Hello,

We supply hand tools to joiners and furniture makers, and we need a metal bench plane of the jack size: the one they reach for first to take a rough board flat and straight. We expect to sell about 4,000 a year.

The sole must be at least 320 mm long to bridge the usual hollows. The whole plane may be no more than 400 mm long and 70 mm wide, to fit the tool chest, and no heavier than 2.4 kg. A new sole should be flat within 0.1 mm and stay flat between a heated shop and a damp site. Users also lay the plane on its side to trim board ends.

It must take the standard 2 inch replacement iron: 50.8 mm wide, 2 mm thick, about 185 mm long, with a 25° bevel. The iron's slot is 11.1 mm wide and ends 164.5 mm from the edge, with a 17.5 mm eye centred 47 mm from the edge.

The user should be able to set the cut, without tools and with the plane in the hand, from fully withdrawn to 0.5 mm deep, in steps of 0.05 mm. The edge must also tilt at least 1° each way to level it. The opening ahead of the edge should adjust from 1 mm or less to 2 mm or more; a screwdriver is fine for that. Boards with wandering grain should come out without tearing.

Irons are honed several times a day, so the iron must come out and go back without tools, with no more than 60 N from the thumb.

A steady push on the rear hand is 150 N, and 300 N when the edge meets a knot, about 75 mm above the sole. The front hand bears down with up to 150 N. Hands are sweaty and vans are damp.

Regards

## Design

**What the iron decides**

The replacement iron is the one thing I can't change, so I start there. At 50.8 mm wide it needs some room at each side to tilt. I give it 1.3 mm, and 4.3 mm of wall at sole level. That makes 50.8 + 2.6 + 8.6 = 62 mm overall, inside the 70 mm limit. For length I take 356 mm, between the 320 mm the hollows ask for and the 400 mm the chest allows.

Wandering grain calls for a cap iron: a second plate close behind the edge that breaks the shaving before it can lever up a split. This settles the bed. A low bed of 12° would need no separate support, but its bevel faces up, just where the cap iron must sit. The 183 mm iron would also run 179 mm back from the mouth, into the rear handle. So the iron lies bevel down at 45°, which leaves 20° of clearance behind a 25° bevel.

A beech body would be light, but it swells unevenly between shop and site and takes the sole with it. I choose cast iron, ground on the sole. The cheeks are ground too, because the plane is used on its side. The floor is 4 mm thick. The cheeks thin upwards with 1.5° of moulding draft, to about 3 mm at the top of the hump, 47 mm above the sole.

**A mouth that opens and closes**

A bed cast into the body would fix the mouth for good. A sliding toe piece would put a joint in the sole just where it must hold the fibres down. Instead the iron lies on a separate casting, the frog, which slides on milled seats. Two screws pass through slots that allow 0.9 mm each way, so the 1.5 mm mouth runs from 0.6 to 2.4 mm. A 7.9 mm keel on the body in an 8 mm notch keeps the frog square. A grooved screw at the back, working on a forked tab, moves it under control.

At a knot, 300 N tries to push the frog back. With friction of 0.15 the two screws need 300 / (2 × 0.15) = 1 kN each, about 67 MPa in a 7/32-20 thread.

**Holding the irons with one thumb**

A wedge needs a hammer. A thumbscrew gives a different grip each time it is tightened. I use a lever cap with a cam. The cap's keyhole drops over a screw 62 mm up the bed, and that screw is the fulcrum. The nose is 49.5 mm below it and the cam pin 47 mm above, so the two ends share the load nearly equally. The cam's high point stands 9.28 mm from its pin and its resting flat 9.14 mm, so it must climb 0.14 mm to open and stays shut by itself. A thin leaf spring takes the rubbing, so closing the cam doesn't shift the irons.

The cap works as a stiff spring, so I make it in ductile iron. Run in to touch and then an eighth of a turn, the 9/32-24 screw deflects the system by 1.06 / 8 = 0.13 mm. I estimate 1 kN at the screw, to be measured.

**Five hundredths of a millimetre by finger**

A screw of 1.06 mm pitch pushing the iron directly would deepen the cut by 0.75 mm a turn at 45°. I put a rocking yoke between them. The wheel's groove drives it 22 mm from its pivot, and its tip moves the cap iron 10.45 mm from the pivot. One turn then slides the irons 0.50 mm and deepens the cut by 0.36 mm, so 0.05 mm is about 50° of wheel. The stud has a left-hand thread, so that clockwise, seen from the rear handle, drives the iron down.

For tilt, a lever pivots at the top of the frog, with a disc 11 mm below the pivot in the iron's slot. At 11° of swing the disc moves 2.1 mm, less 0.15 mm of play. The irons turn about the cap's nose, some 94 mm away, so they turn 1.95 / 94, or 1.2°, on the bed. Against the sole the edge tilts only 1.2° × sin 45° = 0.8°, short of the 1° asked. Before release the lever must swing further, in a wider channel, since at 11° the disc already touches the frog's wall; the room around the irons must be checked for it. Friction from the clamp holds both settings.

**The hands**

Knob and rear handle (the tote) are rosewood, each squeezed onto the body by a steel rod and a brass nut. A 300 N push 65 mm above the tote's seat tries to tip it about its toe, 59 mm square from the rod. The rod therefore sees 300 × 65 / 59 = 330 N. I keep the hole under the nut to 6 mm, which leaves 52 mm² of wood and 6.3 MPa from the push alone; I allow 15 MPa across the grain, or 780 N with the nut's tightening included. A 12 mm spigot on the body takes the forward push, and a toe screw stops the tote turning.

**Making 4,000 a year**

Patterns and wax dies pay at this number; progressive press dies mostly don't.

- Body, frog and lever cap are cast, then milled and drilled. They get draft, fillets and stock on the seats. Chills go at the body's heavy places.
- Cam and yoke are small, solid and highly loaded: investment cast in 42CrMo4, with pivot holes reamed afterwards, then hardened.
- Iron, cap iron, lateral lever, tab and leaf spring are laser cut from sheet. The iron is O1 tool steel, hardened to 60 HRC and ground. The cap iron's lip is undercut 8°, so only its front edge closes on the iron.
- Screws, stud, wheel and nuts are turned from bar.
- The knob is turned; the tote is routed from both sides, so its inside curves must be larger than the cutter.

Against damp, the body's inside and the frog are painted black, the lever cap, cam and lateral lever are nickel plated, and the knob is lacquered; lacquer on the tote isn't in the model yet. Sole and cheeks stay bare and need oil. I buy the M6 washers, the two 4 × 16 mm grooved pins and the leaf spring's rivet.

**Putting it together**

The adjusting screw, knob and tote go on the body first. On the bench the frog gets its tab and stud; then wheel and yoke go on together, since the fork must already sit in the groove. The yoke's pin follows, and the lateral lever is riveted until it drags. The frog goes onto the body with its tab in the screw's groove, then washers and screws. The joined irons, the cap's screw and the lever cap with its cam open come last.

**Against the brief**

- Sole and overall length: met, 356 mm. Width: met, 62 mm.
- Mass: 2.15 kg estimated against 2.4 kg; to be weighed.
- Standard iron: met, with 1.3 mm each side.
- Mouth: met, 0.6 to 2.4 mm against 1 and 2 mm.
- Cut: met. With the cap iron 1.2 mm behind the edge, its lip reaches the sole at 0.85 mm, past the 0.5 mm asked. The edge withdraws about 1.6 mm above the sole.
- Steps of 0.05 mm: met when turning one way. Play at the yoke's two ends costs about a turn on reversing, so the user finishes each setting by advancing.
- Tilt: missed, 0.8° each way at the sole against 1°, until the lever swings further.
- Iron out and in without tools: met for the joined irons; with the cam open, the cap slides up and lifts off over its screw. Parting the irons for honing takes a screwdriver. Whether that will do is a question for the buyer; if not, the cap iron's screw needs a head that fingers can turn.
- Thumb force: 36 to 47 N estimated against 60 N; to be tested. It depends on the eighth of a turn. At a quarter turn I expect 67 to 84 N, a miss, so the instructions must say so.
- Push of 300 N: the nut's seat carries 6.3 of 15 MPa before tightening, so a tightening torque must be worked out that keeps the total below 780 N; the whole tote is to be tested.
- Front hand, 150 N: met, 150 / 224 = 0.7 MPa in the knob's neck, against 15 MPa.
- Flatness, side trimming and tearing: to be tested on ground samples. For wandering grain the cap iron must first be set much closer than 1.2 mm, which also limits the cut.
- Sweat and damp: to be tested; the bare sole, cheeks and iron depend on oil.

Some weak spots stay open. The iron overhangs the frog by 11 mm at the edge, so a heavy cut may chatter; if it does at 0.5 mm, the frog's face must reach nearer the edge. The cap iron and adjusting screw are unhardened, and must be hardened if trials wear them. The lateral pivot has no spring and must be peened again when worn, unless it gets a spring washer. The screwdriver reaches the mouth and toe screws at a slant.

design.py (build123d, millimetres) builds the pieces and their assembly, and ends with product, the parts list, where each made piece names the folder of its shop programs. Its other words: bodies: what moves as one, the first standing still; joins: how the copies of a body hold; joints: a tree, each at 0 in the pose drawn; after: joints that move first; holds_by: the pair that keeps a setting, or hand, or load; lifted: off the floor for this move; loops: pins that close a linkage; followers: pushed along until they touch; order: each copy with the way it comes from, and how far; show: about six seconds of the product at work; comes_out: pulls right out; along: threaded on before the wire is fixed; pushed: stays until it is moved on; digs: goes into the ground; limbs: a latch, tab or flap that bends as part of its piece; yearly: how many are made in a year; spec: the ratings, loads, sizes and flows of such a product; turn: leaves its place by turning. Part 1 of 2:

FILE: design.py
"""14 inch cast iron jack plane. The origin is the middle of the cutting edge; the toe points to -x."""
from collections import namedtuple
from math import cos, radians, tan

from build123d import *


# Threads: major diameter, pitch, tap drill
Thread = namedtuple("Thread", "name d pitch drill left", defaults=[False])
ROD_THREAD = Thread("7/32-20", 5.56, 25.4 / 20, 4.3)
CAP_THREAD = Thread("9/32-24", 7.14, 25.4 / 24, 6.1)
STUD_THREAD = CAP_THREAD._replace(name="9/32-24 LH", left=True)
ADJUST_THREAD = Thread("1/4-24", 6.35, 25.4 / 24, 5.3)
TAB_THREAD = Thread("7/32-24", 5.56, 25.4 / 24, 4.5)
IRON_THREAD = Thread("5/16-18", 7.94, 25.4 / 18, 6.5)
DRILL_POINT, TAP_LEAD, TIP, EDGE_BREAK = 140, 2, 0.8, 0.4  # TAP_LEAD: from screw tip to tap tip, and from there to the drill's cone
RUN_OUT = 1.6  # pitches left plain under a shoulder that has no relief

# The bed: its x runs up the iron from the edge, its z stands square to the iron's upper face
BED_ANGLE = 45
BED = Plane(Rot(0, -BED_ANGLE, 0))

# Body
LENGTH, WIDTH, TOE_X = 356, 62, -105.5
HEEL_X = TOE_X + LENGTH
END_R, CORNER_R, RIM_W, RIM_Z, EDGE_R = 52, 3, 3.5, 7, 1.5
FLOOR_Z, INSIDE_W, CHEEK_DRAFT, BOSS_DRAFT, CAST_R = 4, 53.4, 1.5, 3, 2.5
CHEEK = [(-96, RIM_Z, 2), (-91, 13, 9), (-41, 13, 60), (23.5, 55.5, 45), (87.5, 17, 110), (238, 10, 9), (242, RIM_Z, 2)]
RIB_X, RIB_Z, RIB_T = -15.5, 18, 3.6
MOUTH_X, MOUTH_W, MOUTH_R, MOUTH_LAND, MOUTH_RELIEF, RAMP = -1.5, 7, 1.6, 1, 12, 40
PAD_X, PAD_Y, PAD_Z, PAD_L, PAD_W = 15, 16.5, 5, 10, 12
KEEL_X, KEEL_W, KEEL_CAST_W, KEEL_Z = 10, 7.9, 11, 11  # its milled flanks keep the frog square
FLANK_CUT, FLANK_Z = (7, 31, 6.35), 4.5  # from, to and width of the cut beside it, and its floor
SEAT_X, SEAT_Z, SEAT_L, SEAT_W = 43.5, 17, 22, 38
FROG_SCREW_X, FROG_SCREW_Y, FROG_TAP = 39, 12, 11
KNOB_X, RING_D, RING_Z, RING_R, RECESS_D, RECESS_Z = -62, 34, 8, 1.2, 29, 5.5
SPIGOT_D, SPIGOT_Z, ROD_TAP = 12, 16, 11
BOSS_Z, BOSS_W, BOSS_FRONT, BOSS_BACK = 12, 25.4, 108.5, 195.5
BOSS = [(BOSS_FRONT, BOSS_W / 2, 9), (BOSS_BACK, BOSS_W / 2, 11)]
BOSS_CORE = 129, 162, 14  # from, to, width of its hollow middle
TOE_SCREW_X, TOE_TAP = 120.5, 7.7
ROD_X, ROD_LEAN, ROD_FACE, ROD_SPOT = TOE_SCREW_X + 55.6, 27, 6.5, 17.5
SPIGOT_X = ROD_X - 1.3
TOTE_ROD = Plane(Pos(ROD_X, 0, BOSS_Z) * Rot(0, -ROD_LEAN, 0))

# Mouth adjuster: the screw leans so that drill and screwdriver pass over the tote's boss; with the tote on, the screwdriver comes from beside it
ADJUST_LEAN, ADJUST_FACE, ADJUST_TAP = 10, -7, 13
ADJUSTER = Plane(Pos(62.5, 0, 11.5) * Rot(0, 90 - ADJUST_LEAN, 0))
ADJUST_L, ADJUST_D, ADJUST_NECK, ADJUST_GROOVE, ADJUST_COLLAR, ADJUST_HEAD, ADJUST_DOME = 14, 9.3, 5, 3, 2, 3.5, 0.5
TAB_T, TAB_W, TAB_RISE, TAB_END, TAB_SLOT, TAB_HOLE, TAB_TAP = 2.66, 13, 12.5, 5.5, 5.4, 6, 10
MOUTH_TRAVEL = 0.9  # each way

# Iron (a standard 2 inch bench plane iron) and cap iron
IRON_L, IRON_W, IRON_T, IRON_SHOULDER, TOP_W, BEVEL = 183, 50.8, 2, 146, 30, 25
SLOT_W, SLOT_END = 11.1, 164.5
EYE_S, EYE_D = 47, 17.5
CAP_IRON_L, CAP_IRON_T, CAP_IRON_SHOULDER = 122, 1.9, 87
SET_BACK, NOSE_ANGLE, LIP_RELIEF = 1.2, 40, 8
ARCH_H, ARCH_R, ARCH_END, ARCH_ANGLE, KNEE_R = 5.5, 4, 16, 20, 3  # the arch's top is level under the lever cap's nose at any feed
OVAL_L, OVAL_W, IRON_SCREW_S, YOKE_S, WINDOW_L, WINDOW_W = 20, 12, 79, 95, 4, 11
IRON_HEAD_D, IRON_HEAD_H, IRON_SCREW_L, IRON_NECK = 15.6, 3.5, 5.3, 6
FEED, WITHDRAW = 2, 2.3  # of the irons down and up the bed

# Frog
FROG_PLAN = [(11, 23.5, 2), (66, 23.5, 20), (96, 12, 30), (123, 12, 5)]  # half widths up the bed
FROG_BACK, FROG_DRAFT, SPINE_W, EAR_R, NOTCH_W = -9, 2, 17.8, 6, KEEL_W + 0.1
KNEE_X, FOOT_T, FOOT_SLOT_W, WELL_D, TAB_LEDGE = 30.5, 6, 6.35, 14.3, TAB_RISE + TAB_END + 0.5
POCKET_W, POCKET_Z, CHANNEL_W, YOKE_SLOT, WINDOW_Z = 19.5, -6, 15, (YOKE_S - 9, YOKE_S + 15, 6.35), -17.5
PIN_BRIDGE = 10  # the face is left whole over the yoke's pin
CAP_SCREW_S, CAP_TAP = 62, 10.5
STUD_X, STUD_Z, STUD_TAP, SPOT_D, SPOT_DEPTH = 70.5, 38.5, 11, 11.1, 1.5
STUD = Plane(Pos(STUD_X, 0, STUD_Z) * Rot(0, 90, 0))
PIN_D, PIN_L, PIN_BORE, PIVOT_Z = 4, 16, 4.1, -9.5  # ISO 8745 grooved pins
PIVOT = BED.from_local_coords((YOKE_S, 0, PIVOT_Z))

# Depth stud, wheel and yoke
STUD_L, STUD_COLLAR_D, STUD_COLLAR, STUD_NECK, RELIEF_W = 26, 9.3, 1.5, 5.6, 1.85
STUD_RUN = STUD_COLLAR + RELIEF_W  # a relief lets the wheel run home to the collar
WHEEL_X, WHEEL_D, WHEEL_L, WHEEL_RIM, HUB_D = 77.5, 31.5, 19, 7, 17
BAND_GROOVE, BAND_DEPTH = 0.8, 0.6
GROOVE_AT, GROOVE_W, GROOVE_D, DISH_D, DISH_DEPTH = 2, 7.2, 10, 25, 4
YOKE_W, YOKE_HUB, YOKE_TIP, YOKE_ARM, YOKE_BALL, FORK_W, FORK_GAP = 6, 3.8, 3.6, 3.4, 7, 18, 10.8
TIP_AT = BED.z_dir * (CAP_IRON_T / 2 - PIVOT_Z)
BALL_AT = Vector(WHEEL_X + GROOVE_AT + GROOVE_W / 2, 0, STUD_Z) - PIVOT
CROOK_X, CROOK_Z, FORK_Z = 8, -9, -16.5  # the fork leans, to clear the groove's walls at both ends of its swing

# Lateral lever
LATERAL_S, LATERAL_ARM, LATERAL_END, LATERAL_W, LATERAL_T, LATERAL_Z = 117, 11, 71, 9.5, 1.9, -4.2
THUMB_L, THUMB_H, THUMB_R, THUMB_CORNER, THUMB_GAP, TAPER_FROM = 11, 8, 3, 3, 1, 40
THUMB_FROM = LATERAL_END - THUMB_L
DISC_D, DISC_T, DISC_PEG, PEEN_OVER, PEEN_H = 10.8, 2, 4, 1.5, 0.8
RIVET_HEAD_D, RIVET_HEAD_H, RIVET_SHOULDER, RIVET_D, LATERAL_HOLE = 6.2, 1.2, 4.5, 3.5, 4.6
RIVET_DRAW = 0.3  # the shoulder stops short of the frog: peening draws the head onto the lever until it drags

# Lever cap, cam and leaf spring
CAP_Z, CAP_DRAFT, CAP_NOSE, CAP_END, CAP_EDGE_R = ARCH_H, 3, 12.5, 114.5, 0.8
NOSE_T, NOSE_BEVEL, NOSE_LAND, HOLLOW_L, HOLLOW_DEPTH = 0.7, 25, 1, 12, 0.3  # a thin nose, hollow behind its front edge
CAP_PLAN = [(CAP_NOSE, 23.7, 1.5), (54, 23.7, 2), (73, 9.3, 50), (CAP_END, 9.3, 2)]
KEY_S, KEY_D, KEY_SLOT, KEY_SEAT = 52.5, 11.5, 6.5, 13.2
KEY_TRAVEL = CAP_SCREW_S - KEY_S
CAP_TOP = [(7.5, 7.3), (33, KEY_SEAT, 190), (72, KEY_SEAT, 80), (CAP_END + 0.5, 17.6, 4.5)]
PANEL_S, PANEL_L, PANEL_W, PANEL_DEPTH = 34.5, 9.5, 38, 0.5
CAP_HEAD_D, CAP_HEAD_H, CAP_NECK = 10.3, 3.8, 6
CAM_S, CAM_Z, CAM_W, CAM_SLOT, CAM_R, LOBE_R = 109, 11.5, 5, 5.5, 5.4, 4.2
SAW_D, SAW_AT = 50, (CAM_S + 14.5, CAM_Z - 9)  # the cutter that opens the fork
LEAF_T, LEAF_W, LEAF_FROM, LEAF_TO, LEAF_KNEES, LEAF_R = 0.46, 10, 73, 114, (85, 104), 5
LEAF_SEAT, LEAF_BED_W, LEAF_RIVET_S, LEAF_HOLE, LEAF_RIVET_D, LEAF_RIVET_L = 7.5, 10.4, 78, 2.7, 2.5, 4
CAM_FLAT = CAM_Z - CAP_IRON_T - LEAF_T
CAM_SIDE = [(-CAM_R, -CAM_FLAT, LOBE_R), (4, -CAM_FLAT, 1), (8, 3.5, 7), (29, 5.5, 12), (35.5, -3.5, 0.8), (37.5, -2.2, 0.8),
            (31, 8, 15), (-CAM_R, 5.2, 1.2)]
THUMB_AT, THUMB_SIZE = 22.5, (16, 7)

# Knob, tote and their fittings
KNOB_H = 65
KNOB = [(14.3, 0), (14.3, 4.5, 6), (7.3, 25, 15), (20.6, 40, 20), (20.6, KNOB_H, 16)]
TOTE_T, TOTE_R, TOE_H, TOE_FRONT, TOE_R = 23.8, 10, 8, -66.7, 15
TOTE_BACK = [(13.5, -15, 11), (21.5, 28, 60), (-31, 89.5, 17), (-8, 110, 11), (-8, 140, 11)]
TOTE_FRONT = [(-106, 140, 11), (-7.3, 1.5, 12), (-90, 19, 11), (-90, -15, 11)]
TOTE_TOP = [(-74, 80), (-36, 106), (0, 115)]
BORE_D, COUNTERBORE_D, SOCKET_D, TOTE_SOCKET, KNOB_SOCKET = 7.9, 11.1, 14, 10, 11.5
PILOT_D, SEAT_HOLE, SEAT_HOLE_L = SPIGOT_D + 0.3, 6, 25  # the tote fits its spigot, and narrow holes leave wood under its nut and screw
NUT_D, NUT_L, NUT_DOME, NUT_TAP = 10.9, 14.5, 0.6, 9.2
KNOB_NUT, TOTE_NUT = KNOB_H + NUT_DOME - NUT_L, 95
ROD_IN, NUT_ON = ROD_TAP - TAP_LEAD, NUT_TAP - TAP_LEAD
KNOB_ROD_L = RECESS_Z + KNOB_NUT + NUT_ON - SPIGOT_Z + ROD_IN
TOTE_ROD_L = TOTE_NUT + NUT_ON - ROD_FACE + ROD_IN

# Slotted screws: thread, length, head diameter, head height, height of its dome
Screw = namedtuple("Screw", "thread length head_d head_h dome")
WASHER_T, DRIVE_W, DRIVE_DEPTH = 1.6, 1.2, 1.4
FROG_SCREW = Screw(ROD_THREAD, 16, 9.3, 3.5, 0.5)
TOE_SCREW = Screw(ROD_THREAD, TOE_H + TOE_TAP - TAP_LEAD, 10.3, 3.8, 3)
TAB_SCREW = Screw(TAB_THREAD, 10, 9.3, 3.5, 2.5)
IRON_SCREW = Screw(IRON_THREAD, IRON_SCREW_L, IRON_HEAD_D, IRON_HEAD_H, 0.3)
CAP_SCREW = Screw(CAP_THREAD, KEY_SEAT + IRON_T + CAP_TAP - TAP_LEAD, CAP_HEAD_D, CAP_HEAD_H, 2.4)
CAP_NECK_L = KEY_SEAT + 0.5

UP, DOWN = (Align.CENTER, Align.CENTER, Align.MIN), (Align.CENTER, Align.CENTER, Align.MAX)


def outline(corners):
    """A face through the corners (x, y) or (x, y, radius)."""
    with BuildSketch() as sketch:
        with BuildLine():
            FilletPolyline([c[:2] for c in corners], radius=[(*c, 0)[2] for c in corners], close=True)
        make_face()
    face = sketch.face()
    return face if face.normal_at().Z > 0 else -face


def both_sides(half):
    return [(x, -y, *r) for x, y, *r in half] + half[::-1]


def on_bed(s, height):
    point = BED.from_local_coords((s, 0, height))
    return point.X, point.Z


def on_adjuster(rise, along):
    point = ADJUSTER.from_local_coords((-rise, 0, along))
    return point.X, point.Z


def turned(corners):
    """A solid of revolution about z, from corners (radius, z)."""
    with BuildPart() as part:
        with BuildSketch(Plane.XZ):
            add(outline(corners))
        revolve(axis=Axis.Z)
    return part.part


def tapped(thread, depth):
    """The room of a blind tapped hole that goes down from z = 0."""
    r, core, floor = thread.d / 2, thread.drill / 2, -depth - TAP_LEAD
    return turned([(0, 1), (r, 1), (r, -depth), (core, -depth), (core, floor), (0, floor - core / tan(radians(DRILL_POINT / 2)))])


def drafted(shape, plane, amount, angle):
    """An extrusion whose sides lean in by the angle as they rise above the plane."""
    with BuildPart() as part:
        with BuildSketch(plane):
            add(shape)
        extrude(amount=amount)
        if angle:
            draft(part.faces().filter_by(lambda f: abs(f.normal_at().dot(plane.z_dir)) < 0.01), plane, angle)
    return part.part


def top_edges(part):
    """Where the sides of a drafted piece meet its curved top."""
    sides = part.faces().filter_by(lambda f: abs(f.normal_at().Z) < 0.1).edges()
    return [edge for edge in part.faces().filter_by(lambda f: f.normal_at().Z > 0.1).edges() if edge in sides]


def rounded(x, y, length, width, radius):
    return outline([(x + i * length / 2, y + j * width / 2, radius) for i, j in ((-1, -1), (1, -1), (1, 1), (-1, 1))])


def slot(start, end, width, y=0):
    """A round-ended slot along x, from end to end."""
    with BuildSketch() as sketch:
        with Locations(((start + end) / 2, y)):
            SlotOverall(end - start, width)
    return sketch.face()


def disc(x, d):
    with BuildSketch() as sketch:
        with Locations((x, 0)):
            Circle(d / 2)
    return sketch.face()


def wedge(x, y, length, angle, to):
    """What lies between a slope that rises from (x, y) and the level to."""
    return outline([(x, y), (x + length, y + length * tan(radians(angle))), (x + length, to), (x, to)])


def sole_plan(inset, width, corner):
    with BuildSketch() as plan:
        with Locations((TOE_X + END_R, 0), (HEEL_X - END_R, 0)):
            Circle(END_R - inset)
        with Locations((TOE_X + LENGTH / 2, 0)):
            Rectangle(LENGTH - 2 * END_R, width)
            Rectangle(2 * LENGTH, width, mode=Mode.INTERSECT)
        fillet(plan.vertices().filter_by(lambda v: abs(v.Y) > 1), corner)
    return plan.face()


def body_casting(stock=0, outside=0):
    """The body as it leaves the sand, with stock on its seats and on the outside."""
    level = Plane.XY.offset
    trough = drafted(sole_plan(RIM_W, INSIDE_W, 5), Plane.XY, 60, -CHEEK_DRAFT)
    with BuildPart() as hollow:
        add(trough)
        split(bisect_by=level(FLOOR_Z))
        with BuildSketch(Plane.XZ):  # cross rib
            add(outline([(RIB_X + side * (RIB_T / 2 + more), z, r) for side, more, z, r in ((-1, 1, 0, 0), (1, 1, 0, 0), (1, 0, RIB_Z, 1.5), (-1, 0, RIB_Z, 1.5))]))
        extrude(amount=WIDTH, both=True, mode=Mode.SUBTRACT)
        shrink = 2 * stock * tan(radians(ADJUST_LEAN))
        add([drafted(disc(KNOB_X, RING_D), level(RING_Z), -RING_Z, BOSS_DRAFT),
             drafted(rounded(SEAT_X, 0, SEAT_L - shrink, SEAT_W - shrink, 5 - shrink / 2), level(SEAT_Z + stock), -SEAT_Z, ADJUST_LEAN),
             drafted(outline(both_sides([(KEEL_X, KEEL_CAST_W / 2, 2), (SEAT_X, KEEL_CAST_W / 2)])), level(KEEL_Z), -KEEL_Z, BOSS_DRAFT),
             drafted(outline(both_sides(BOSS)), level(BOSS_Z + stock), -BOSS_Z, BOSS_DRAFT)], mode=Mode.SUBTRACT)
        fillet(hollow.edges().filter_by_position(Axis.Z, RING_Z - 0.01, RING_Z + 0.01).sort_by_distance((KNOB_X, 0, RING_Z))[0], RING_R)
        add(drafted(slot(*BOSS_CORE), level(FLOOR_Z), BOSS_Z, -BOSS_DRAFT))
        floor = hollow.edges().filter_by(lambda e: e.bounding_box().max.Z < FLOOR_Z + 0.01)
        rib_ends = hollow.edges().filter_by(lambda e: abs(e.center().X - RIB_X) < RIB_T and abs(e.center().Y) > INSIDE_W / 2 and e.center().Z < RIB_Z + 1)
        keel_end = hollow.edges().filter_by(lambda e: abs(e.center().X - KNEE_X) < 1.5 and abs(e.center().Y) < KEEL_W and e.center().Z < KEEL_Z - 0.1)
        fillet(set(floor + rib_ends + keel_end), CAST_R)
    with BuildPart() as throat:
        with BuildSketch(Plane.XZ):
            back, rise = MOUTH_X + MOUTH_W, KEEL_Z  # the ramp runs on up the keel's nose
            add(outline([(MOUTH_X, MOUTH_LAND, 2), (back, MOUTH_LAND, 2), (back + rise / tan(radians(RAMP)), MOUTH_LAND + rise),
                         (MOUTH_X - rise * tan(radians(MOUTH_RELIEF)), MOUTH_LAND + rise)]))
        extrude(amount=WIDTH, both=True)
        add(trough, mode=Mode.INTERSECT)
    with BuildPart() as casting:
        add(drafted(sole_plan(-outside, WIDTH + 2 * outside, CORNER_R + outside), level(-outside), 60, CHEEK_DRAFT if outside else 0))
        with BuildSketch(Plane.XZ):
            add(outline([(TOE_X - 9, -9), (TOE_X - 9, RIM_Z), *CHEEK, (HEEL_X + 9, RIM_Z), (HEEL_X + 9, -9)]))
        extrude(amount=WIDTH, both=True, mode=Mode.INTERSECT)
        if not outside:  # cheeks and rims are rounded over
            fillet(top_edges(casting.part), EDGE_R)
        add(drafted(slot(BOSS_FRONT - 9, BOSS_BACK + 9, BOSS_W + 9), Plane.XY, 20, 0))  # with its stock, the tote's boss stands higher than the cheeks at its back end
        add([hollow.part, throat.part], mode=Mode.SUBTRACT)
        for y in -PAD_Y, PAD_Y:  # pads under the frog's toe
            add(drafted(rounded(PAD_X, y, PAD_L + 2, PAD_W + 2, 4), level(FLOOR_Z), PAD_Z + stock - FLOOR_Z, 45))
        for x, foot, top in (KNOB_X, RING_Z, SPIGOT_Z), (SPIGOT_X, BOSS_Z + stock, BOSS_Z + TOTE_SOCKET):  # spigots for the rods
            add(drafted(disc(x, SPIGOT_D + 2 * stock), level(top + stock), foot - top - stock, BOSS_DRAFT if stock else 0))
            if stock:
                fillet(casting.edges(Select.LAST).group_by(Axis.Z)[0], 2)
    return casting.part


def flank_cuts():
    return [slot(*FLANK_CUT, side * (KEEL_W + FLANK_CUT[2]) / 2) for side in (-1, 1)]


def make_body():
    with BuildPart() as body:
        add(body_casting())
        boss_top = body.faces().filter_by(Plane.XY).sort_by_distance((TOE_SCREW_X, 0, BOSS_Z))[0]
        chamfer(boss_top.outer_wire().edges(), EDGE_BREAK)  # the hand meets this edge beside the tote
        with BuildSketch():  # mouth
            with Locations((MOUTH_X + MOUTH_W / 2, 0)):
                RectangleRounded(MOUTH_W, INSIDE_W, MOUTH_R)
        extrude(amount=MOUTH_LAND + 2, mode=Mode.SUBTRACT)
        with BuildSketch(Plane.XY.offset(FLANK_Z)):  # the keel's flanks
            add(flank_cuts())
        extrude(amount=SEAT_Z, mode=Mode.SUBTRACT)
        with BuildSketch(Plane.XY.offset(RECESS_Z)):  # the knob's seat
            with Locations((KNOB_X, 0)):
                Circle(RECESS_D / 2)
                Circle(SPIGOT_D / 2, mode=Mode.SUBTRACT)
        extrude(amount=RING_Z, mode=Mode.SUBTRACT)
        with Locations(TOTE_ROD.offset(ROD_FACE)):
            Cylinder(ROD_SPOT / 2, 10, align=UP, mode=Mode.SUBTRACT)
            add(tapped(ROD_THREAD, ROD_TAP), mode=Mode.SUBTRACT)
        with Locations((KNOB_X, 0, SPIGOT_Z)):
            add(tapped(ROD_THREAD, ROD_TAP), mode=Mode.SUBTRACT)
        with Locations(*[(FROG_SCREW_X, y, SEAT_Z) for y in (-FROG_SCREW_Y, FROG_SCREW_Y)]):
            add(tapped(ROD_THREAD, FROG_TAP), mode=Mode.SUBTRACT)
        with Locations((TOE_SCREW_X, 0, BOSS_Z)):
            add(tapped(ROD_THREAD, TOE_TAP), mode=Mode.SUBTRACT)
        with Locations(ADJUSTER.offset(ADJUST_FACE)):
            add(tapped(ADJUST_THREAD, ADJUST_TAP), mode=Mode.SUBTRACT)
    return body.part


def frog_casting(stock=0):
    """The frog as it leaves the sand, with stock on its face, its feet and the tab's seat."""
    foot, ear, boss_x, lean = SEAT_Z - stock, PIVOT_Z - EAR_R, STUD_X + SPOT_DEPTH, tan(radians(ADJUST_LEAN))
    with BuildPart() as valley:  # beside the spine that carries tab and stud
        with BuildSketch(Plane.XZ):
            back = Axis(ADJUSTER.offset(-3).origin, ADJUSTER.x_dir)
            low, heel = back.intersect(Plane.XY), back.intersect(BED.offset(FROG_BACK))
            add(outline([(low.X, 0), (heel.X, heel.Z, 5), (*on_bed(YOKE_S - 13, FROG_BACK), 5), on_bed(YOKE_S + 14, FROG_BACK - 18), (100, 0)]))
        extrude(amount=-WIDTH)
        split(bisect_by=Plane(BED * Pos(0, SPINE_W / 2) * Rot(-90 - FROG_DRAFT, 0, 0)))
        fillet(valley.faces().sort_by(Axis.Y)[0].edges(), CAST_R)
        mirror(about=Plane.XZ)
    with BuildPart() as casting:
        add(drafted(outline(both_sides(FROG_PLAN)), BED.offset(-IRON_T), -35, -FROG_DRAFT))
        if stock:
            add(drafted(outline(both_sides(FROG_PLAN)), BED.offset(-IRON_T), stock, -FROG_DRAFT))
        with BuildSketch(Plane.XZ):
            x, z = on_adjuster(TAB_LEDGE, stock)
            feet = [(0, PAD_Z - stock), (PAD_X + PAD_L / 2 - stock, PAD_Z - stock), (KNEE_X, SEAT_Z - 2.5), (KNEE_X, foot)]
            spine = [(x + (z - foot) * lean, foot), (x, z), (boss_x, z + (boss_x - x) * lean), (boss_x, boss_x + ear / cos(radians(BED_ANGLE)), 3)]
            top = [(*on_bed(YOKE_S + 3, ear), 5), (*on_bed(YOKE_S + 11, FROG_BACK), 5), on_bed(130, FROG_BACK), on_bed(130, 5)]
            add(outline([*feet, *spine, *top, (0, 20)]))
        extrude(amount=WIDTH, both=True, mode=Mode.INTERSECT)
        add(valley.part, mode=Mode.SUBTRACT)
    return casting.part

SCREW_POCKET = both_sides([(IRON_SCREW_S - FEED - IRON_HEAD_D / 2, POCKET_W / 2, 7), (YOKE_S - PIN_BRIDGE / 2, POCKET_W / 2, 7)])
DISC_POCKET = both_sides([(YOKE_S + PIN_BRIDGE / 2, CHANNEL_W / 2, 4.5), (LATERAL_S - 6, CHANNEL_W / 2, 4.5)])


def make_frog():
    with BuildPart() as frog:
        add(frog_casting())
        with BuildSketch(BED.offset(POCKET_Z)):  # room for the cap iron screw and under the disc
            add([outline(SCREW_POCKET), outline(DISC_POCKET)])
        extrude(amount=10, mode=Mode.SUBTRACT)
        with BuildSketch(BED.offset(LATERAL_Z)):  # the lateral lever's channel
            with Locations((LATERAL_S, 0)):
                Rectangle(2 * LATERAL_ARM + 2, CHANNEL_W)
        extrude(amount=10, mode=Mode.SUBTRACT)
        with BuildSketch(BED):  # the yoke's window and the rivet's hole
            start, end, width = YOKE_SLOT
            with Locations(((start + end) / 2, 0)):
                SlotOverall(end - start, width)
            with Locations((LATERAL_S, 0)):
                Circle(RIVET_D / 2)
        extrude(amount=WINDOW_Z, mode=Mode.SUBTRACT)
        with BuildSketch(Plane.XY.offset(SEAT_Z + FOOT_T)):  # wells for the frog screws
            with Locations((FROG_SCREW_X, -FROG_SCREW_Y), (FROG_SCREW_X, FROG_SCREW_Y)):
                SlotOverall(WELL_D + 2 * MOUTH_TRAVEL, WELL_D)
        extrude(amount=30, mode=Mode.SUBTRACT)
        with BuildSketch(Plane.XY.offset(SEAT_Z)):
            with Locations((FROG_SCREW_X, -FROG_SCREW_Y), (FROG_SCREW_X, FROG_SCREW_Y)):
                SlotOverall(ROD_THREAD.d + 2 * MOUTH_TRAVEL, FOOT_SLOT_W)
        extrude(amount=FOOT_T, mode=Mode.SUBTRACT)
        Box(2 * SEAT_X, NOTCH_W, KEEL_Z + 1, align=UP, mode=Mode.SUBTRACT)  # notch over the keel
        with Locations(BED * Pos(CAP_SCREW_S, 0, -IRON_T)):
            add(tapped(CAP_THREAD, CAP_TAP), mode=Mode.SUBTRACT)
        with Locations(STUD):
            Cylinder(SPOT_D / 2, SPOT_DEPTH + 1, align=UP, mode=Mode.SUBTRACT)
            add(tapped(STUD_THREAD, STUD_TAP), mode=Mode.SUBTRACT)
        with Locations(ADJUSTER * Pos(-TAB_RISE, 0)):
            add(tapped(TAB_THREAD, TAB_TAP), mode=Mode.SUBTRACT)
        with Locations(PIVOT):
            Cylinder(PIN_D / 2, WIDTH, rotation=(90, 0, 0), mode=Mode.SUBTRACT)
    return frog.part


IRON_PLAN = both_sides([(0, IRON_W / 2), (IRON_SHOULDER, IRON_W / 2, 10), (IRON_L, TOP_W / 2, 1)])


def iron_slot():
    with BuildSketch() as opening:
        with Locations((EYE_S, 0)):
            Circle(EYE_D / 2)
        with Locations(((EYE_S + SLOT_END) / 2, 0)):
            SlotOverall(SLOT_END - EYE_S, SLOT_W)
        fillet(opening.vertices().filter_by(lambda v: EYE_S < v.X < EYE_S + EYE_D), 2)
    return opening.face()


def make_iron():
    with BuildPart() as iron:
        with BuildSketch():
            add(outline(IRON_PLAN))
            add(iron_slot(), mode=Mode.SUBTRACT)
        extrude(amount=-IRON_T)
        with BuildSketch(Plane.XZ):
            add(outline([(0, 0), (0, -IRON_T), (IRON_T / tan(radians(BEVEL)), -IRON_T)]))
        extrude(amount=IRON_W, both=True, mode=Mode.SUBTRACT)
    return iron.part


def cap_iron_back():
    """Corners of the cap iron's upper face, from the lip over the arch to the top end."""
    crest, r = SET_BACK + ARCH_H / tan(radians(NOSE_ANGLE)), ARCH_R + CAP_IRON_T
    knee = ARCH_END + (ARCH_H - CAP_IRON_T) / tan(radians(ARCH_ANGLE))
    return [(SET_BACK, 0), (crest, ARCH_H, r), (ARCH_END, ARCH_H, r), (knee, CAP_IRON_T, KNEE_R), (CAP_IRON_L, CAP_IRON_T)]


def strip(corners, thickness):
    """The section of a bent strip whose upper face runs through the corners, left to right."""
    with BuildSketch() as section:
        with BuildLine():
            FilletPolyline([c[:2] for c in corners], radius=[c[2] for c in corners[1:-1]])
            offset(amount=thickness, side=Side.RIGHT)
        make_face()
    return section.face()


def cap_iron_plan(start):
    with BuildSketch() as plan:
        add(outline(both_sides([(start, IRON_W / 2), (CAP_IRON_SHOULDER, IRON_W / 2, 10), (CAP_IRON_L, TOP_W / 2, 1)])))
        with Locations((CAP_SCREW_S, 0)):
            SlotOverall(OVAL_L, OVAL_W, mode=Mode.SUBTRACT)
        with Locations((YOKE_S, 0)):
            RectangleRounded(WINDOW_L, WINDOW_W, 0.5, mode=Mode.SUBTRACT)
    return plan.face()


def make_cap_iron():
    with BuildPart() as cap_iron:
        with BuildSketch(Plane.XZ):
            add(strip(cap_iron_back(), CAP_IRON_T))
        extrude(amount=IRON_W, both=True)
        with BuildSketch():
            add(cap_iron_plan(0))
            with Locations((IRON_SCREW_S, 0)):
                Circle(IRON_THREAD.d / 2, mode=Mode.SUBTRACT)
        extrude(amount=2 * ARCH_H, mode=Mode.INTERSECT)
        with BuildSketch(Plane.XZ):  # the lip is undercut, so that its front edge alone closes on the iron
            add(wedge(SET_BACK, 0, 6, LIP_RELIEF, -1))
        extrude(amount=IRON_W, both=True, mode=Mode.SUBTRACT)
    return cap_iron.part


def lever_cap_casting(stock=0):
    def below_top(depth):
        return outline([(CAP_TOP[0][0], 0), *[(s, z - depth, *r) for s, z, *r in CAP_TOP], (CAP_TOP[-1][0], 0)])

    with BuildPart() as panel:  # the name panel, left blank
        with BuildSketch():
            with Locations((PANEL_S, 0)):
                RectangleRounded(PANEL_L, PANEL_W, 2)
        extrude(amount=20)
        with BuildSketch(Plane.XZ):
            add(below_top(PANEL_DEPTH))
        extrude(amount=WIDTH, both=True, mode=Mode.SUBTRACT)
    with BuildPart() as casting:
        add(drafted(outline(both_sides(CAP_PLAN)), Plane.XY.offset(CAP_Z), 15, CAP_DRAFT))
        if stock:
            add(drafted(outline(both_sides(CAP_PLAN)), Plane.XY.offset(CAP_Z), -stock, CAP_DRAFT))
        with BuildSketch(Plane.XZ):
            add(below_top(0))
        extrude(amount=WIDTH, both=True, mode=Mode.INTERSECT)
        fillet(top_edges(casting.part), CAP_EDGE_R)
        add(panel.part, mode=Mode.SUBTRACT)
    return casting.part


LEAF_BED = both_sides([(LEAF_FROM - 5, LEAF_BED_W / 2, 4.5), (CAP_END + 9, LEAF_BED_W / 2, 4.5)])
KEYWAY = KEY_S - KEY_SLOT / 2, CAP_SCREW_S + CAP_NECK / 2, KEY_SLOT


def make_lever_cap():
    with BuildPart() as cap:
        add(lever_cap_casting())
        with BuildSketch(Plane.XZ):  # the nose's bevel and hollow
            add(wedge(CAP_NOSE, CAP_Z + NOSE_T, HOLLOW_L, NOSE_BEVEL, KEY_SEAT))
            with Locations((CAP_NOSE + NOSE_LAND, CAP_Z)):
                Rectangle(HOLLOW_L, HOLLOW_DEPTH, align=Align.MIN)
        extrude(amount=WIDTH, both=True, mode=Mode.SUBTRACT)
        with BuildSketch():  # keyhole
            add([disc(KEY_S, KEY_D), slot(*KEYWAY)])
        extrude(amount=20, mode=Mode.SUBTRACT)
        with BuildSketch():  # the leaf spring's bed
            add(outline(LEAF_BED))
        extrude(amount=LEAF_SEAT, mode=Mode.SUBTRACT)
        with Locations((LEAF_RIVET_S, 0, LEAF_SEAT)):
            Cylinder(LEAF_RIVET_D / 2, LEAF_RIVET_L, align=UP, mode=Mode.SUBTRACT)
        with BuildSketch(Plane.XZ):  # fork for the cam
            with Locations(SAW_AT):
                Circle(SAW_D / 2)
        extrude(amount=CAM_SLOT / 2, both=True, mode=Mode.SUBTRACT)
        with Locations((CAM_S, 0, CAM_Z)):
            Cylinder(PIN_D / 2, WIDTH, rotation=(90, 0, 0), mode=Mode.SUBTRACT)
    return cap.part


def cam_casting():
    with BuildPart() as cam:
        with BuildSketch(Plane.XZ):
            add(outline(CAM_SIDE))
        extrude(amount=WIDTH, both=True)
        with BuildSketch():
            Rectangle(THUMB_AT, CAM_W)
            with Locations((THUMB_AT, 0)):
                Ellipse(*THUMB_SIZE)
        extrude(amount=20, both=True, mode=Mode.INTERSECT)
    return cam.part


def make_cam():
    with BuildPart() as cam:
        add(cam_casting())
        Cylinder(PIN_BORE / 2, WIDTH, rotation=(90, 0, 0), mode=Mode.SUBTRACT)
    return cam.part


LEAF_BACK = [(LEAF_FROM, LEAF_SEAT), (LEAF_KNEES[0], LEAF_SEAT, LEAF_R + LEAF_T), (LEAF_KNEES[1], CAM_Z - CAM_FLAT, LEAF_R), (LEAF_TO, CAM_Z - CAM_FLAT)]


def make_leaf_spring():
    with BuildPart() as leaf:
        with BuildSketch(Plane.XZ):
            add(strip(LEAF_BACK, LEAF_T))
        extrude(amount=LEAF_W / 2, both=True)
        with Locations((LEAF_RIVET_S, 0)):
            Cylinder(LEAF_HOLE / 2, 20, mode=Mode.SUBTRACT)
    return leaf.part


def yoke_casting():
    across, ball, arm = BED.x_dir, BALL_AT, YOKE_ARM / 2
    with BuildPart() as yoke:
        with BuildSketch(Plane.XZ):
            Circle(YOKE_HUB)
            with Locations((TIP_AT.X, TIP_AT.Z)):
                Circle(YOKE_TIP / 2)
            with Locations((ball.X, ball.Z)):
                Circle(YOKE_BALL / 2)
            add(outline([(p.X, p.Z) for p in (across * 3.5, TIP_AT + across * 1.3, TIP_AT - across * 1.3, across * -3.5)]
                        + [(CROOK_X - arm, CROOK_Z - 1, 4), (ball.X - arm, ball.Z), (ball.X + arm, ball.Z), (CROOK_X + arm, CROOK_Z + 2, 7)]))
        extrude(amount=FORK_W, both=True)
        with BuildSketch(Plane.YZ):
            Rectangle(YOKE_W, 30)
            with Locations((0, FORK_Z - FORK_W)):
                SlotCenterToCenter(2 * FORK_W, FORK_W, rotation=90)
                SlotCenterToCenter(2 * FORK_W, FORK_GAP, rotation=90, mode=Mode.SUBTRACT)
        extrude(amount=20, both=True, mode=Mode.INTERSECT)
    return yoke.part


def make_yoke():
    with BuildPart() as yoke:
        add(yoke_casting())
        Cylinder(PIN_BORE / 2, WIDTH, rotation=(90, 0, 0), mode=Mode.SUBTRACT)
    return yoke.part


def band_grooves():
    band = (WHEEL_RIM - 2 * BAND_GROOVE) / 3
    return [WHEEL_L - WHEEL_RIM + band + k * (band + BAND_GROOVE) for k in range(2)]


WHEEL = [(HUB_D / 2 - EDGE_BREAK, 0), (HUB_D / 2, EDGE_BREAK), (HUB_D / 2, WHEEL_L - WHEEL_RIM, 2), (WHEEL_D / 2 - EDGE_BREAK, WHEEL_L - WHEEL_RIM),
         (WHEEL_D / 2, WHEEL_L - WHEEL_RIM + EDGE_BREAK), (WHEEL_D / 2, WHEEL_L - EDGE_BREAK), (WHEEL_D / 2 - EDGE_BREAK, WHEEL_L)]


def make_depth_wheel():
    bore = STUD_THREAD.d / 2
    with BuildPart() as wheel:
        add(turned([(bore, 0), *WHEEL, (bore, WHEEL_L)]))
        with BuildSketch(Plane.XZ):
            with Locations((GROOVE_D / 2, GROOVE_AT)):
                Rectangle(HUB_D, GROOVE_W, align=Align.MIN)
            with Locations(*[(WHEEL_D / 2 - BAND_DEPTH, z) for z in band_grooves()]):  # between three bands; their knurl is rolled on but not drawn
                Rectangle(1, BAND_GROOVE, align=Align.MIN)
        revolve(axis=Axis.Z, mode=Mode.SUBTRACT)
        with Locations((0, 0, WHEEL_L)):
            Cylinder(DISH_D / 2, DISH_DEPTH, align=DOWN, mode=Mode.SUBTRACT)
    return wheel.part


LATERAL_FOOT = -LATERAL_ARM - LATERAL_W / 2
LATERAL_PLAN = [(LATERAL_FOOT, -LATERAL_W / 2, 4.5), (TAPER_FROM, -LATERAL_W / 2, 20), (THUMB_FROM - 3, 0, 5), (LATERAL_END, 0),
                (LATERAL_END, LATERAL_W / 2, 2), (LATERAL_FOOT, LATERAL_W / 2, 4.5)]


def make_lateral_lever():
    bend = THUMB_R + LATERAL_T
    side = -THUMB_GAP - bend
    with BuildPart() as lever:
        with BuildSketch():
            add(outline(LATERAL_PLAN))
            Circle(LATERAL_HOLE / 2, mode=Mode.SUBTRACT)
            with Locations((-LATERAL_ARM, 0)):
                Circle(DISC_PEG / 2, mode=Mode.SUBTRACT)
        extrude(amount=LATERAL_T)
        with BuildSketch(Plane.YZ.offset(THUMB_FROM)):  # thumb tab, bent down at the free end, where the tote's crown falls away
            add(strip([(side, LATERAL_T - THUMB_H), (side, LATERAL_T, bend), (0, LATERAL_T)], LATERAL_T))
        extrude(amount=THUMB_L)
        fillet(lever.edges().filter_by(Axis.Y).group_by(Axis.Z)[0], THUMB_CORNER)
    return lever.part


DISC = [(DISC_PEG / 2, 0), (DISC_D / 2, 0), (DISC_D / 2, DISC_T)]
RIVET = [(RIVET_D / 2, RIVET_DRAW), (RIVET_SHOULDER / 2, RIVET_DRAW), (RIVET_SHOULDER / 2, LATERAL_T), (RIVET_HEAD_D / 2, LATERAL_T),
         (RIVET_HEAD_D / 2, LATERAL_T + RIVET_HEAD_H)]


def peened(steps, grip):
    """A stepped rivet whose tail is spread over the far side of what it grips."""
    tail, head = steps[0][0], steps[0][0] + PEEN_OVER / 2
    return turned([(0, -grip - PEEN_H), (head, -grip - PEEN_H, PEEN_H / 2), (head, -grip), (tail, -grip), *steps, (0, steps[-1][1])])


def make_lateral_disc():
    return peened(DISC, LATERAL_T)


def make_lateral_rivet():
    return peened(RIVET, LATERAL_Z - FROG_BACK)


def tab_plan():
    with BuildSketch() as plan:
        add(outline(both_sides([(-TAB_RISE - TAB_END, TAB_W / 2, 3), (TAB_END - 1.5, TAB_W / 2, 1.5)])))
        with Locations((TAB_END, 0)):
            SlotCenterToCenter(2 * TAB_END + 1, TAB_SLOT, mode=Mode.SUBTRACT)
        with Locations((-TAB_RISE, 0)):
            Circle(TAB_HOLE / 2, mode=Mode.SUBTRACT)
    return plan.face()


def make_adjusting_tab():
    with BuildPart() as tab:
        with BuildSketch():
            add(tab_plan())
        extrude(amount=TAB_T)
    return tab.part


def dome_radius(d, rise):
    return (d * d / 4 + rise * rise) / (2 * rise)


def slotted(corners, top, dome=0):
    """A turned piece with a screwdriver slot. The corners run from the axis to the rim of its top, which may be domed."""
    rim = corners[-1]
    with BuildPart() as part:
        with BuildSketch(Plane.XZ):
            with BuildLine():
                Polyline((0, top), *corners)
                RadiusArc(rim, (0, top), -dome_radius(2 * rim[0], dome)) if dome else Line(rim, (0, top))
            make_face()
        revolve(axis=Axis.Z)
        with Locations((0, 0, top)):
            Box(30, DRIVE_W, DRIVE_DEPTH, align=DOWN, mode=Mode.SUBTRACT)
    return part.part


def thread_tip(thread, z):
    return [(0, z), (thread.d / 2 - TIP, z), (thread.d / 2, z + TIP)]


def neck(thread, d, length):
    """Corners of a thread's relief, or a longer neck, under a shoulder at z = 0."""
    return [(thread.d / 2, -length), (d / 2, -length), (d / 2, 0)]


def make_screw(screw, under_head=None):
    thread, length, head_d, head_h, dome = screw
    return slotted([*thread_tip(thread, -length), *(under_head or [(thread.d / 2, 0)]), (head_d / 2, 0), (head_d / 2, head_h - dome)], head_h, dome)


def make_frog_screw():
    return make_screw(FROG_SCREW)


def make_toe_screw():
    return make_screw(TOE_SCREW)


def make_tab_screw():
    return make_screw(TAB_SCREW)


def make_cap_iron_screw():
    return make_screw(IRON_SCREW, neck(IRON_THREAD, IRON_NECK, RELIEF_W))


def make_lever_cap_screw():
    return make_screw(CAP_SCREW, neck(CAP_THREAD, CAP_NECK, CAP_NECK_L))


def make_adjusting_screw():
    r, root, top = ADJUST_D / 2, ADJUST_NECK / 2, ADJUST_GROOVE + ADJUST_HEAD
    return slotted([*thread_tip(ADJUST_THREAD, -ADJUST_COLLAR - ADJUST_L), (ADJUST_THREAD.d / 2, -ADJUST_COLLAR), (r, -ADJUST_COLLAR), (r, 0),
                    (root, 0), (root, ADJUST_GROOVE), (r, ADJUST_GROOVE), (r, top - ADJUST_DOME)], top, ADJUST_DOME)


def make_depth_stud():
    r, collar = STUD_THREAD.d / 2, STUD_COLLAR_D / 2
    return slotted([*thread_tip(STUD_THREAD, TAP_LEAD - STUD_TAP), *neck(STUD_THREAD, STUD_NECK, RELIEF_W), (collar, 0), (collar, STUD_COLLAR),
                    (STUD_NECK / 2, STUD_COLLAR), (STUD_NECK / 2, STUD_RUN), (r, STUD_RUN), (r, STUD_L - TIP), (r - TIP, STUD_L)], STUD_L)


def make_barrel_nut():
    with BuildPart() as nut:
        add(slotted([(0, 0), (NUT_D / 2 - EDGE_BREAK, 0), (NUT_D / 2, EDGE_BREAK), (NUT_D / 2, NUT_L - NUT_DOME)], NUT_L, NUT_DOME))
        add(tapped(ROD_THREAD, NUT_TAP), rotation=(180, 0, 0), mode=Mode.SUBTRACT)
    return nut.part


def make_rod(length):
    with BuildPart() as rod:
        Cylinder(ROD_THREAD.d / 2, length, align=UP)
        chamfer(rod.edges().filter_by(GeomType.CIRCLE), TIP)
    return rod.part


def make_knob_rod():
    return make_rod(KNOB_ROD_L)


def make_tote_rod():
    return make_rod(TOTE_ROD_L)


def make_knob():
    with BuildPart() as knob:
        add(turned([(0, 0), *KNOB, (0, KNOB_H)]))
        Cylinder(BORE_D / 2, KNOB_H, align=UP, mode=Mode.SUBTRACT)
        Cylinder(SOCKET_D / 2, KNOB_SOCKET, align=UP, mode=Mode.SUBTRACT)
        with Locations((0, 0, KNOB_NUT)):
            Cylinder(COUNTERBORE_D / 2, NUT_L, align=UP, mode=Mode.SUBTRACT)
    return knob.part

def tote_trim():
    """What is kept of the rounded grip: between its base and its crown, less the flat on the toe."""
    with BuildSketch() as trim:
        with BuildLine():
            ThreePointArc(*TOTE_TOP)
            Polyline(TOTE_TOP[-1], (30, TOTE_TOP[-1][1]), (30, 0), (TOE_FRONT - 1, 0), (TOE_FRONT - 1, TOE_H), (-36, TOE_H), (-36, 30), TOTE_TOP[0])
        make_face()
    return trim.face()


def make_tote():
    with BuildPart() as tote:
        with BuildSketch(Plane.XZ):
            add(outline(TOTE_BACK + TOTE_FRONT))
        extrude(amount=TOTE_T / 2, both=True)
        fillet(tote.faces().filter_by(Axis.Y).edges(), TOTE_R)
        with BuildSketch(Plane.XZ):
            add(tote_trim())
        extrude(amount=TOTE_T, both=True, mode=Mode.INTERSECT)
        with BuildSketch():  # round toe
            with Locations((TOE_FRONT, 0)):
                Rectangle(2 * TOE_R, 2 * TOTE_T)
            with Locations((TOE_FRONT + TOE_R, 0)):
                Circle(TOE_R, mode=Mode.SUBTRACT)
            with Locations((TOE_SCREW_X - ROD_X, 0)):
                Circle(SEAT_HOLE / 2)
        extrude(amount=2 * TOE_H, mode=Mode.SUBTRACT)
        with Locations((SPIGOT_X - ROD_X, 0)):
            Cylinder(PILOT_D / 2, TOTE_SOCKET, align=UP, mode=Mode.SUBTRACT)
        with Locations(Rot(0, -ROD_LEAN, 0)):
            Cylinder(BORE_D / 2, 2 * (TOTE_NUT - SEAT_HOLE_L), mode=Mode.SUBTRACT)
            Cylinder(SEAT_HOLE / 2, 3 * TOTE_NUT, mode=Mode.SUBTRACT)
            with Locations((0, 0, TOTE_NUT)):
                Cylinder(COUNTERBORE_D / 2, 2 * NUT_L, align=UP, mode=Mode.SUBTRACT)
    return tote.part


def make_washer():
    with BuildPart() as washer:
        Cylinder(6, WASHER_T, align=UP)
        Hole(3.2)
    return washer.part


def make_pin():  # its grooves, which grip the hole, are not drawn
    with BuildPart() as pin:
        Cylinder(PIN_D / 2, PIN_L, align=UP)
        chamfer(pin.edges().filter_by(GeomType.CIRCLE), 0.3)
    return pin.part


def make_leaf_rivet():  # its grooves, which grip the hole, are not drawn
    return turned([(0, -1.5), (2.2, -1.5, 1.3), (2.2, 0), (LEAF_RIVET_D / 2, 0), (LEAF_RIVET_D / 2, LEAF_RIVET_L), (0, LEAF_RIVET_L)])


if __name__ == "__main__":
    bed, across = BED.location, Rot(90, 0, 0) * Pos(0, 0, -PIN_L / 2)
    frog_screws = [Pos(FROG_SCREW_X, y, SEAT_Z + FOOT_T) for y in (-FROG_SCREW_Y, FROG_SCREW_Y)]
    frog_screw, washer, nut, pin = make_frog_screw(), make_washer(), make_barrel_nut(), make_pin()
    assembly = Compound(children=[
        Location() * make_body(),  # Body-1
        Location() * make_frog(),  # Frog-1
        *[place * washer for place in frog_screws],  # Washer
        *[place * Pos(0, 0, WASHER_T) * frog_screw for place in frog_screws],  # Frog screw
        ADJUSTER * Pos(0, 0, (TAB_T - ADJUST_GROOVE) / 2) * make_adjusting_screw(),  # Adjusting screw-1
        ADJUSTER.location * make_adjusting_tab(),  # Adjusting tab-1
        ADJUSTER * Pos(-TAB_RISE, 0, TAB_T) * make_tab_screw(),  # Tab screw-1
        STUD.location * make_depth_stud(),  # Depth stud-1
        STUD * Pos(0, 0, WHEEL_X - STUD_X) * make_depth_wheel(),  # Depth wheel-1
        Pos(PIVOT) * make_yoke(),  # Yoke-1
        Pos(PIVOT) * across * pin,  # Pin-1
        bed * Pos(LATERAL_S, 0, LATERAL_Z) * make_lateral_lever(),  # Lateral lever-1
        bed * Pos(LATERAL_S, 0, LATERAL_Z) * make_lateral_rivet(),  # Lateral rivet-1
        bed * Pos(LATERAL_S - LATERAL_ARM, 0, LATERAL_Z + LATERAL_T) * make_lateral_disc(),  # Lateral disc-1
        bed * make_iron(),  # Iron-1
        bed * make_cap_iron(),  # Cap iron-1
        bed * Pos(IRON_SCREW_S, 0, -IRON_T) * Rot(180, 0, 0) * make_cap_iron_screw(),  # Cap iron screw-1
        bed * make_lever_cap(),  # Lever cap-1
        bed * Pos(CAM_S, 0, CAM_Z) * make_cam(),  # Cam-1
        bed * Pos(CAM_S, 0, CAM_Z) * across * pin,  # Pin-2
        bed * make_leaf_spring(),  # Leaf spring-1
        bed * Pos(LEAF_RIVET_S, 0, LEAF_SEAT - LEAF_T) * make_leaf_rivet(),  # Leaf rivet-1
        bed * Pos(CAP_SCREW_S, 0, KEY_SEAT) * Rot(0, 0, 80) * make_lever_cap_screw(),  # Lever cap screw-1
        Pos(KNOB_X, 0, RECESS_Z) * make_knob(),  # Knob-1
        Pos(KNOB_X, 0, SPIGOT_Z - ROD_IN) * make_knob_rod(),  # Knob rod-1
        Pos(KNOB_X, 0, RECESS_Z + KNOB_NUT) * nut,  # Barrel nut-1
        Pos(ROD_X, 0, BOSS_Z) * make_tote(),  # Tote-1
        TOTE_ROD * Pos(0, 0, ROD_FACE - ROD_IN) * make_tote_rod(),  # Tote rod-1
        TOTE_ROD * Pos(0, 0, TOTE_NUT) * nut,  # Barrel nut-2
        Pos(TOE_SCREW_X, 0, BOSS_Z + TOE_H) * Rot(0, 0, 90) * make_toe_screw(),  # Toe screw-1
    ])


def thread(kind, start, end, male=True):
    return {"male": male, "d": kind.d, "pitch": kind.pitch, "left": kind.left, "from": start, "to": end}


def piece(name, material, finish, *threads, **more):
    return name, {"folder": name.lower().replace(" ", "_"), "material": material, "finish": finish, "threads": list(threads), **more}


def hole(kind, plane, depth):
    return thread(kind, plane.origin, plane.offset(-depth).origin, male=False)


def shank(screw, plain=None):
    return thread(screw.thread, [0, 0, -(plain or RUN_OUT * screw.thread.pitch)], [0, 0, -screw.length])


def rod_ends(length):
    return thread(ROD_THREAD, [0, 0, 0], [0, 0, ROD_TAP]), thread(ROD_THREAD, [0, 0, length], [0, 0, length - ROD_TAP])


SCREW_STEEL, RIVET_STEEL = "free-cutting steel 11SMnPb30", "cold-heading steel C10C"
ALONG, NORMAL, ACROSS, Z = BED.x_dir, BED.z_dir, [0, 1, 0], [0, 0, 1]
SLACK, OPEN = {"frog screw 1": 180, "frog screw 2": 180}, {"cam": -85}
product = {
    "name": "Jack plane",
    "yearly": 4000,
    "pieces": dict([
        piece("Body", "cast iron", "#333230 cast iron", hole(ROD_THREAD, Plane((KNOB_X, 0, SPIGOT_Z)), ROD_TAP), hole(ROD_THREAD, TOTE_ROD.offset(ROD_FACE), ROD_TAP),
              *[hole(ROD_THREAD, Plane((FROG_SCREW_X, y, SEAT_Z)), FROG_TAP) for y in (-FROG_SCREW_Y, FROG_SCREW_Y)],
              hole(ROD_THREAD, Plane((TOE_SCREW_X, 0, BOSS_Z)), TOE_TAP), hole(ADJUST_THREAD, ADJUSTER.offset(ADJUST_FACE), ADJUST_TAP), inside="black paint"),  # sole and cheeks are bare and oiled
        piece("Frog", "cast iron", "black paint", hole(CAP_THREAD, Plane(BED * Pos(CAP_SCREW_S, 0, -IRON_T)), CAP_TAP), hole(STUD_THREAD, STUD, STUD_TAP),
              hole(TAB_THREAD, Plane(ADJUSTER * Pos(-TAB_RISE, 0)), TAB_TAP)),
        piece("Frog screw", SCREW_STEEL, "blackened steel", shank(FROG_SCREW)),
        piece("Adjusting screw", SCREW_STEEL, "blackened steel", thread(ADJUST_THREAD, [0, 0, -ADJUST_COLLAR - RUN_OUT * ADJUST_THREAD.pitch], [0, 0, -ADJUST_COLLAR - ADJUST_L])),
        piece("Adjusting tab", "steel C45", "blackened steel"),
        piece("Tab screw", SCREW_STEEL, "blackened steel", shank(TAB_SCREW)),
        piece("Depth stud", SCREW_STEEL, "steel", thread(STUD_THREAD, [0, 0, -RELIEF_W], [0, 0, TAP_LEAD - STUD_TAP]), thread(STUD_THREAD, [0, 0, STUD_RUN], [0, 0, STUD_L])),
        piece("Depth wheel", "brass C360", "brass", thread(STUD_THREAD, [0, 0, 0], [0, 0, WHEEL_L - DISH_DEPTH], male=False)),
        piece("Yoke", "alloy steel 42CrMo4", "blackened steel"),
        piece("Lateral lever", "steel C45", "nickel"),
        piece("Lateral rivet", RIVET_STEEL, "steel", set=True),
        piece("Lateral disc", RIVET_STEEL, "steel", set=True),
        piece("Iron", "tool steel O1", "#6b6a67 steel"),
        piece("Cap iron", "steel C45", "steel", thread(IRON_THREAD, [IRON_SCREW_S, 0, 0], [IRON_SCREW_S, 0, CAP_IRON_T], male=False)),
        piece("Cap iron screw", SCREW_STEEL, "blackened steel", shank(IRON_SCREW, RELIEF_W)),
        piece("Lever cap", "ductile iron", "nickel"),
        piece("Cam", "alloy steel 42CrMo4", "nickel"),
        piece("Leaf spring", "spring steel", "blackened steel", flexible=True),
        piece("Lever cap screw", SCREW_STEEL, "nickel", shank(CAP_SCREW, CAP_NECK_L)),
        piece("Knob", "rosewood", "#2a1c1e lacquer"),
        piece("Tote", "rosewood", "rosewood"),
        piece("Knob rod", RIVET_STEEL, "steel", *rod_ends(KNOB_ROD_L)),
        piece("Tote rod", RIVET_STEEL, "steel", *rod_ends(TOTE_ROD_L)),
        piece("Barrel nut", "brass C360", "brass", thread(ROD_THREAD, [0, 0, 0], [0, 0, NUT_TAP], male=False)),
        piece("Toe screw", SCREW_STEEL, "nickel", shank(TOE_SCREW)),
        ("Washer", {"bought": "ISO7089 M6"}),
        ("Pin", {"bought": "ISO 8745 grooved pin 4x16, half-length taper grooves", "material": "steel", "finish": "steel", "grams": 1.6}),
        ("Leaf rivet", {"bought": "ISO 8746 grooved pin with round head 2.5x4", "material": "steel", "finish": "steel", "grams": 0.3}),
    ]),
    "bodies": {
        "body": ["Body-1"],
        "frog screw 1": ["Frog screw-1"],
        "frog screw 2": ["Frog screw-2"],
        "adjuster": ["Adjusting screw-1"],
        "frog": ["Frog-1", "Adjusting tab-1", "Tab screw-1", "Depth stud-1", "Pin-1", "Lateral rivet-1"],
        "cap screw": ["Lever cap screw-1"],
        "lever cap": ["Lever cap-1", "Pin-2", "Leaf spring-1", "Leaf rivet-1"],
        "wheel": ["Depth wheel-1"],
        "yoke": ["Yoke-1"],
        "lateral": ["Lateral lever-1", "Lateral disc-1"],
        "irons": ["Iron-1", "Cap iron-1", "Cap iron screw-1"],  # off the plane, with the screw slack, the cap iron is set along the iron's slot
        "cam": ["Cam-1"],
    },
    "joins": [["Pin-1", "Frog-1", "press"], ["Pin-2", "Lever cap-1", "press"], ["Leaf rivet-1", "Lever cap-1", "press"],
              ["Lateral rivet-1", "Frog-1", "stake"], ["Lateral disc-1", "Lateral lever-1", "stake"]],
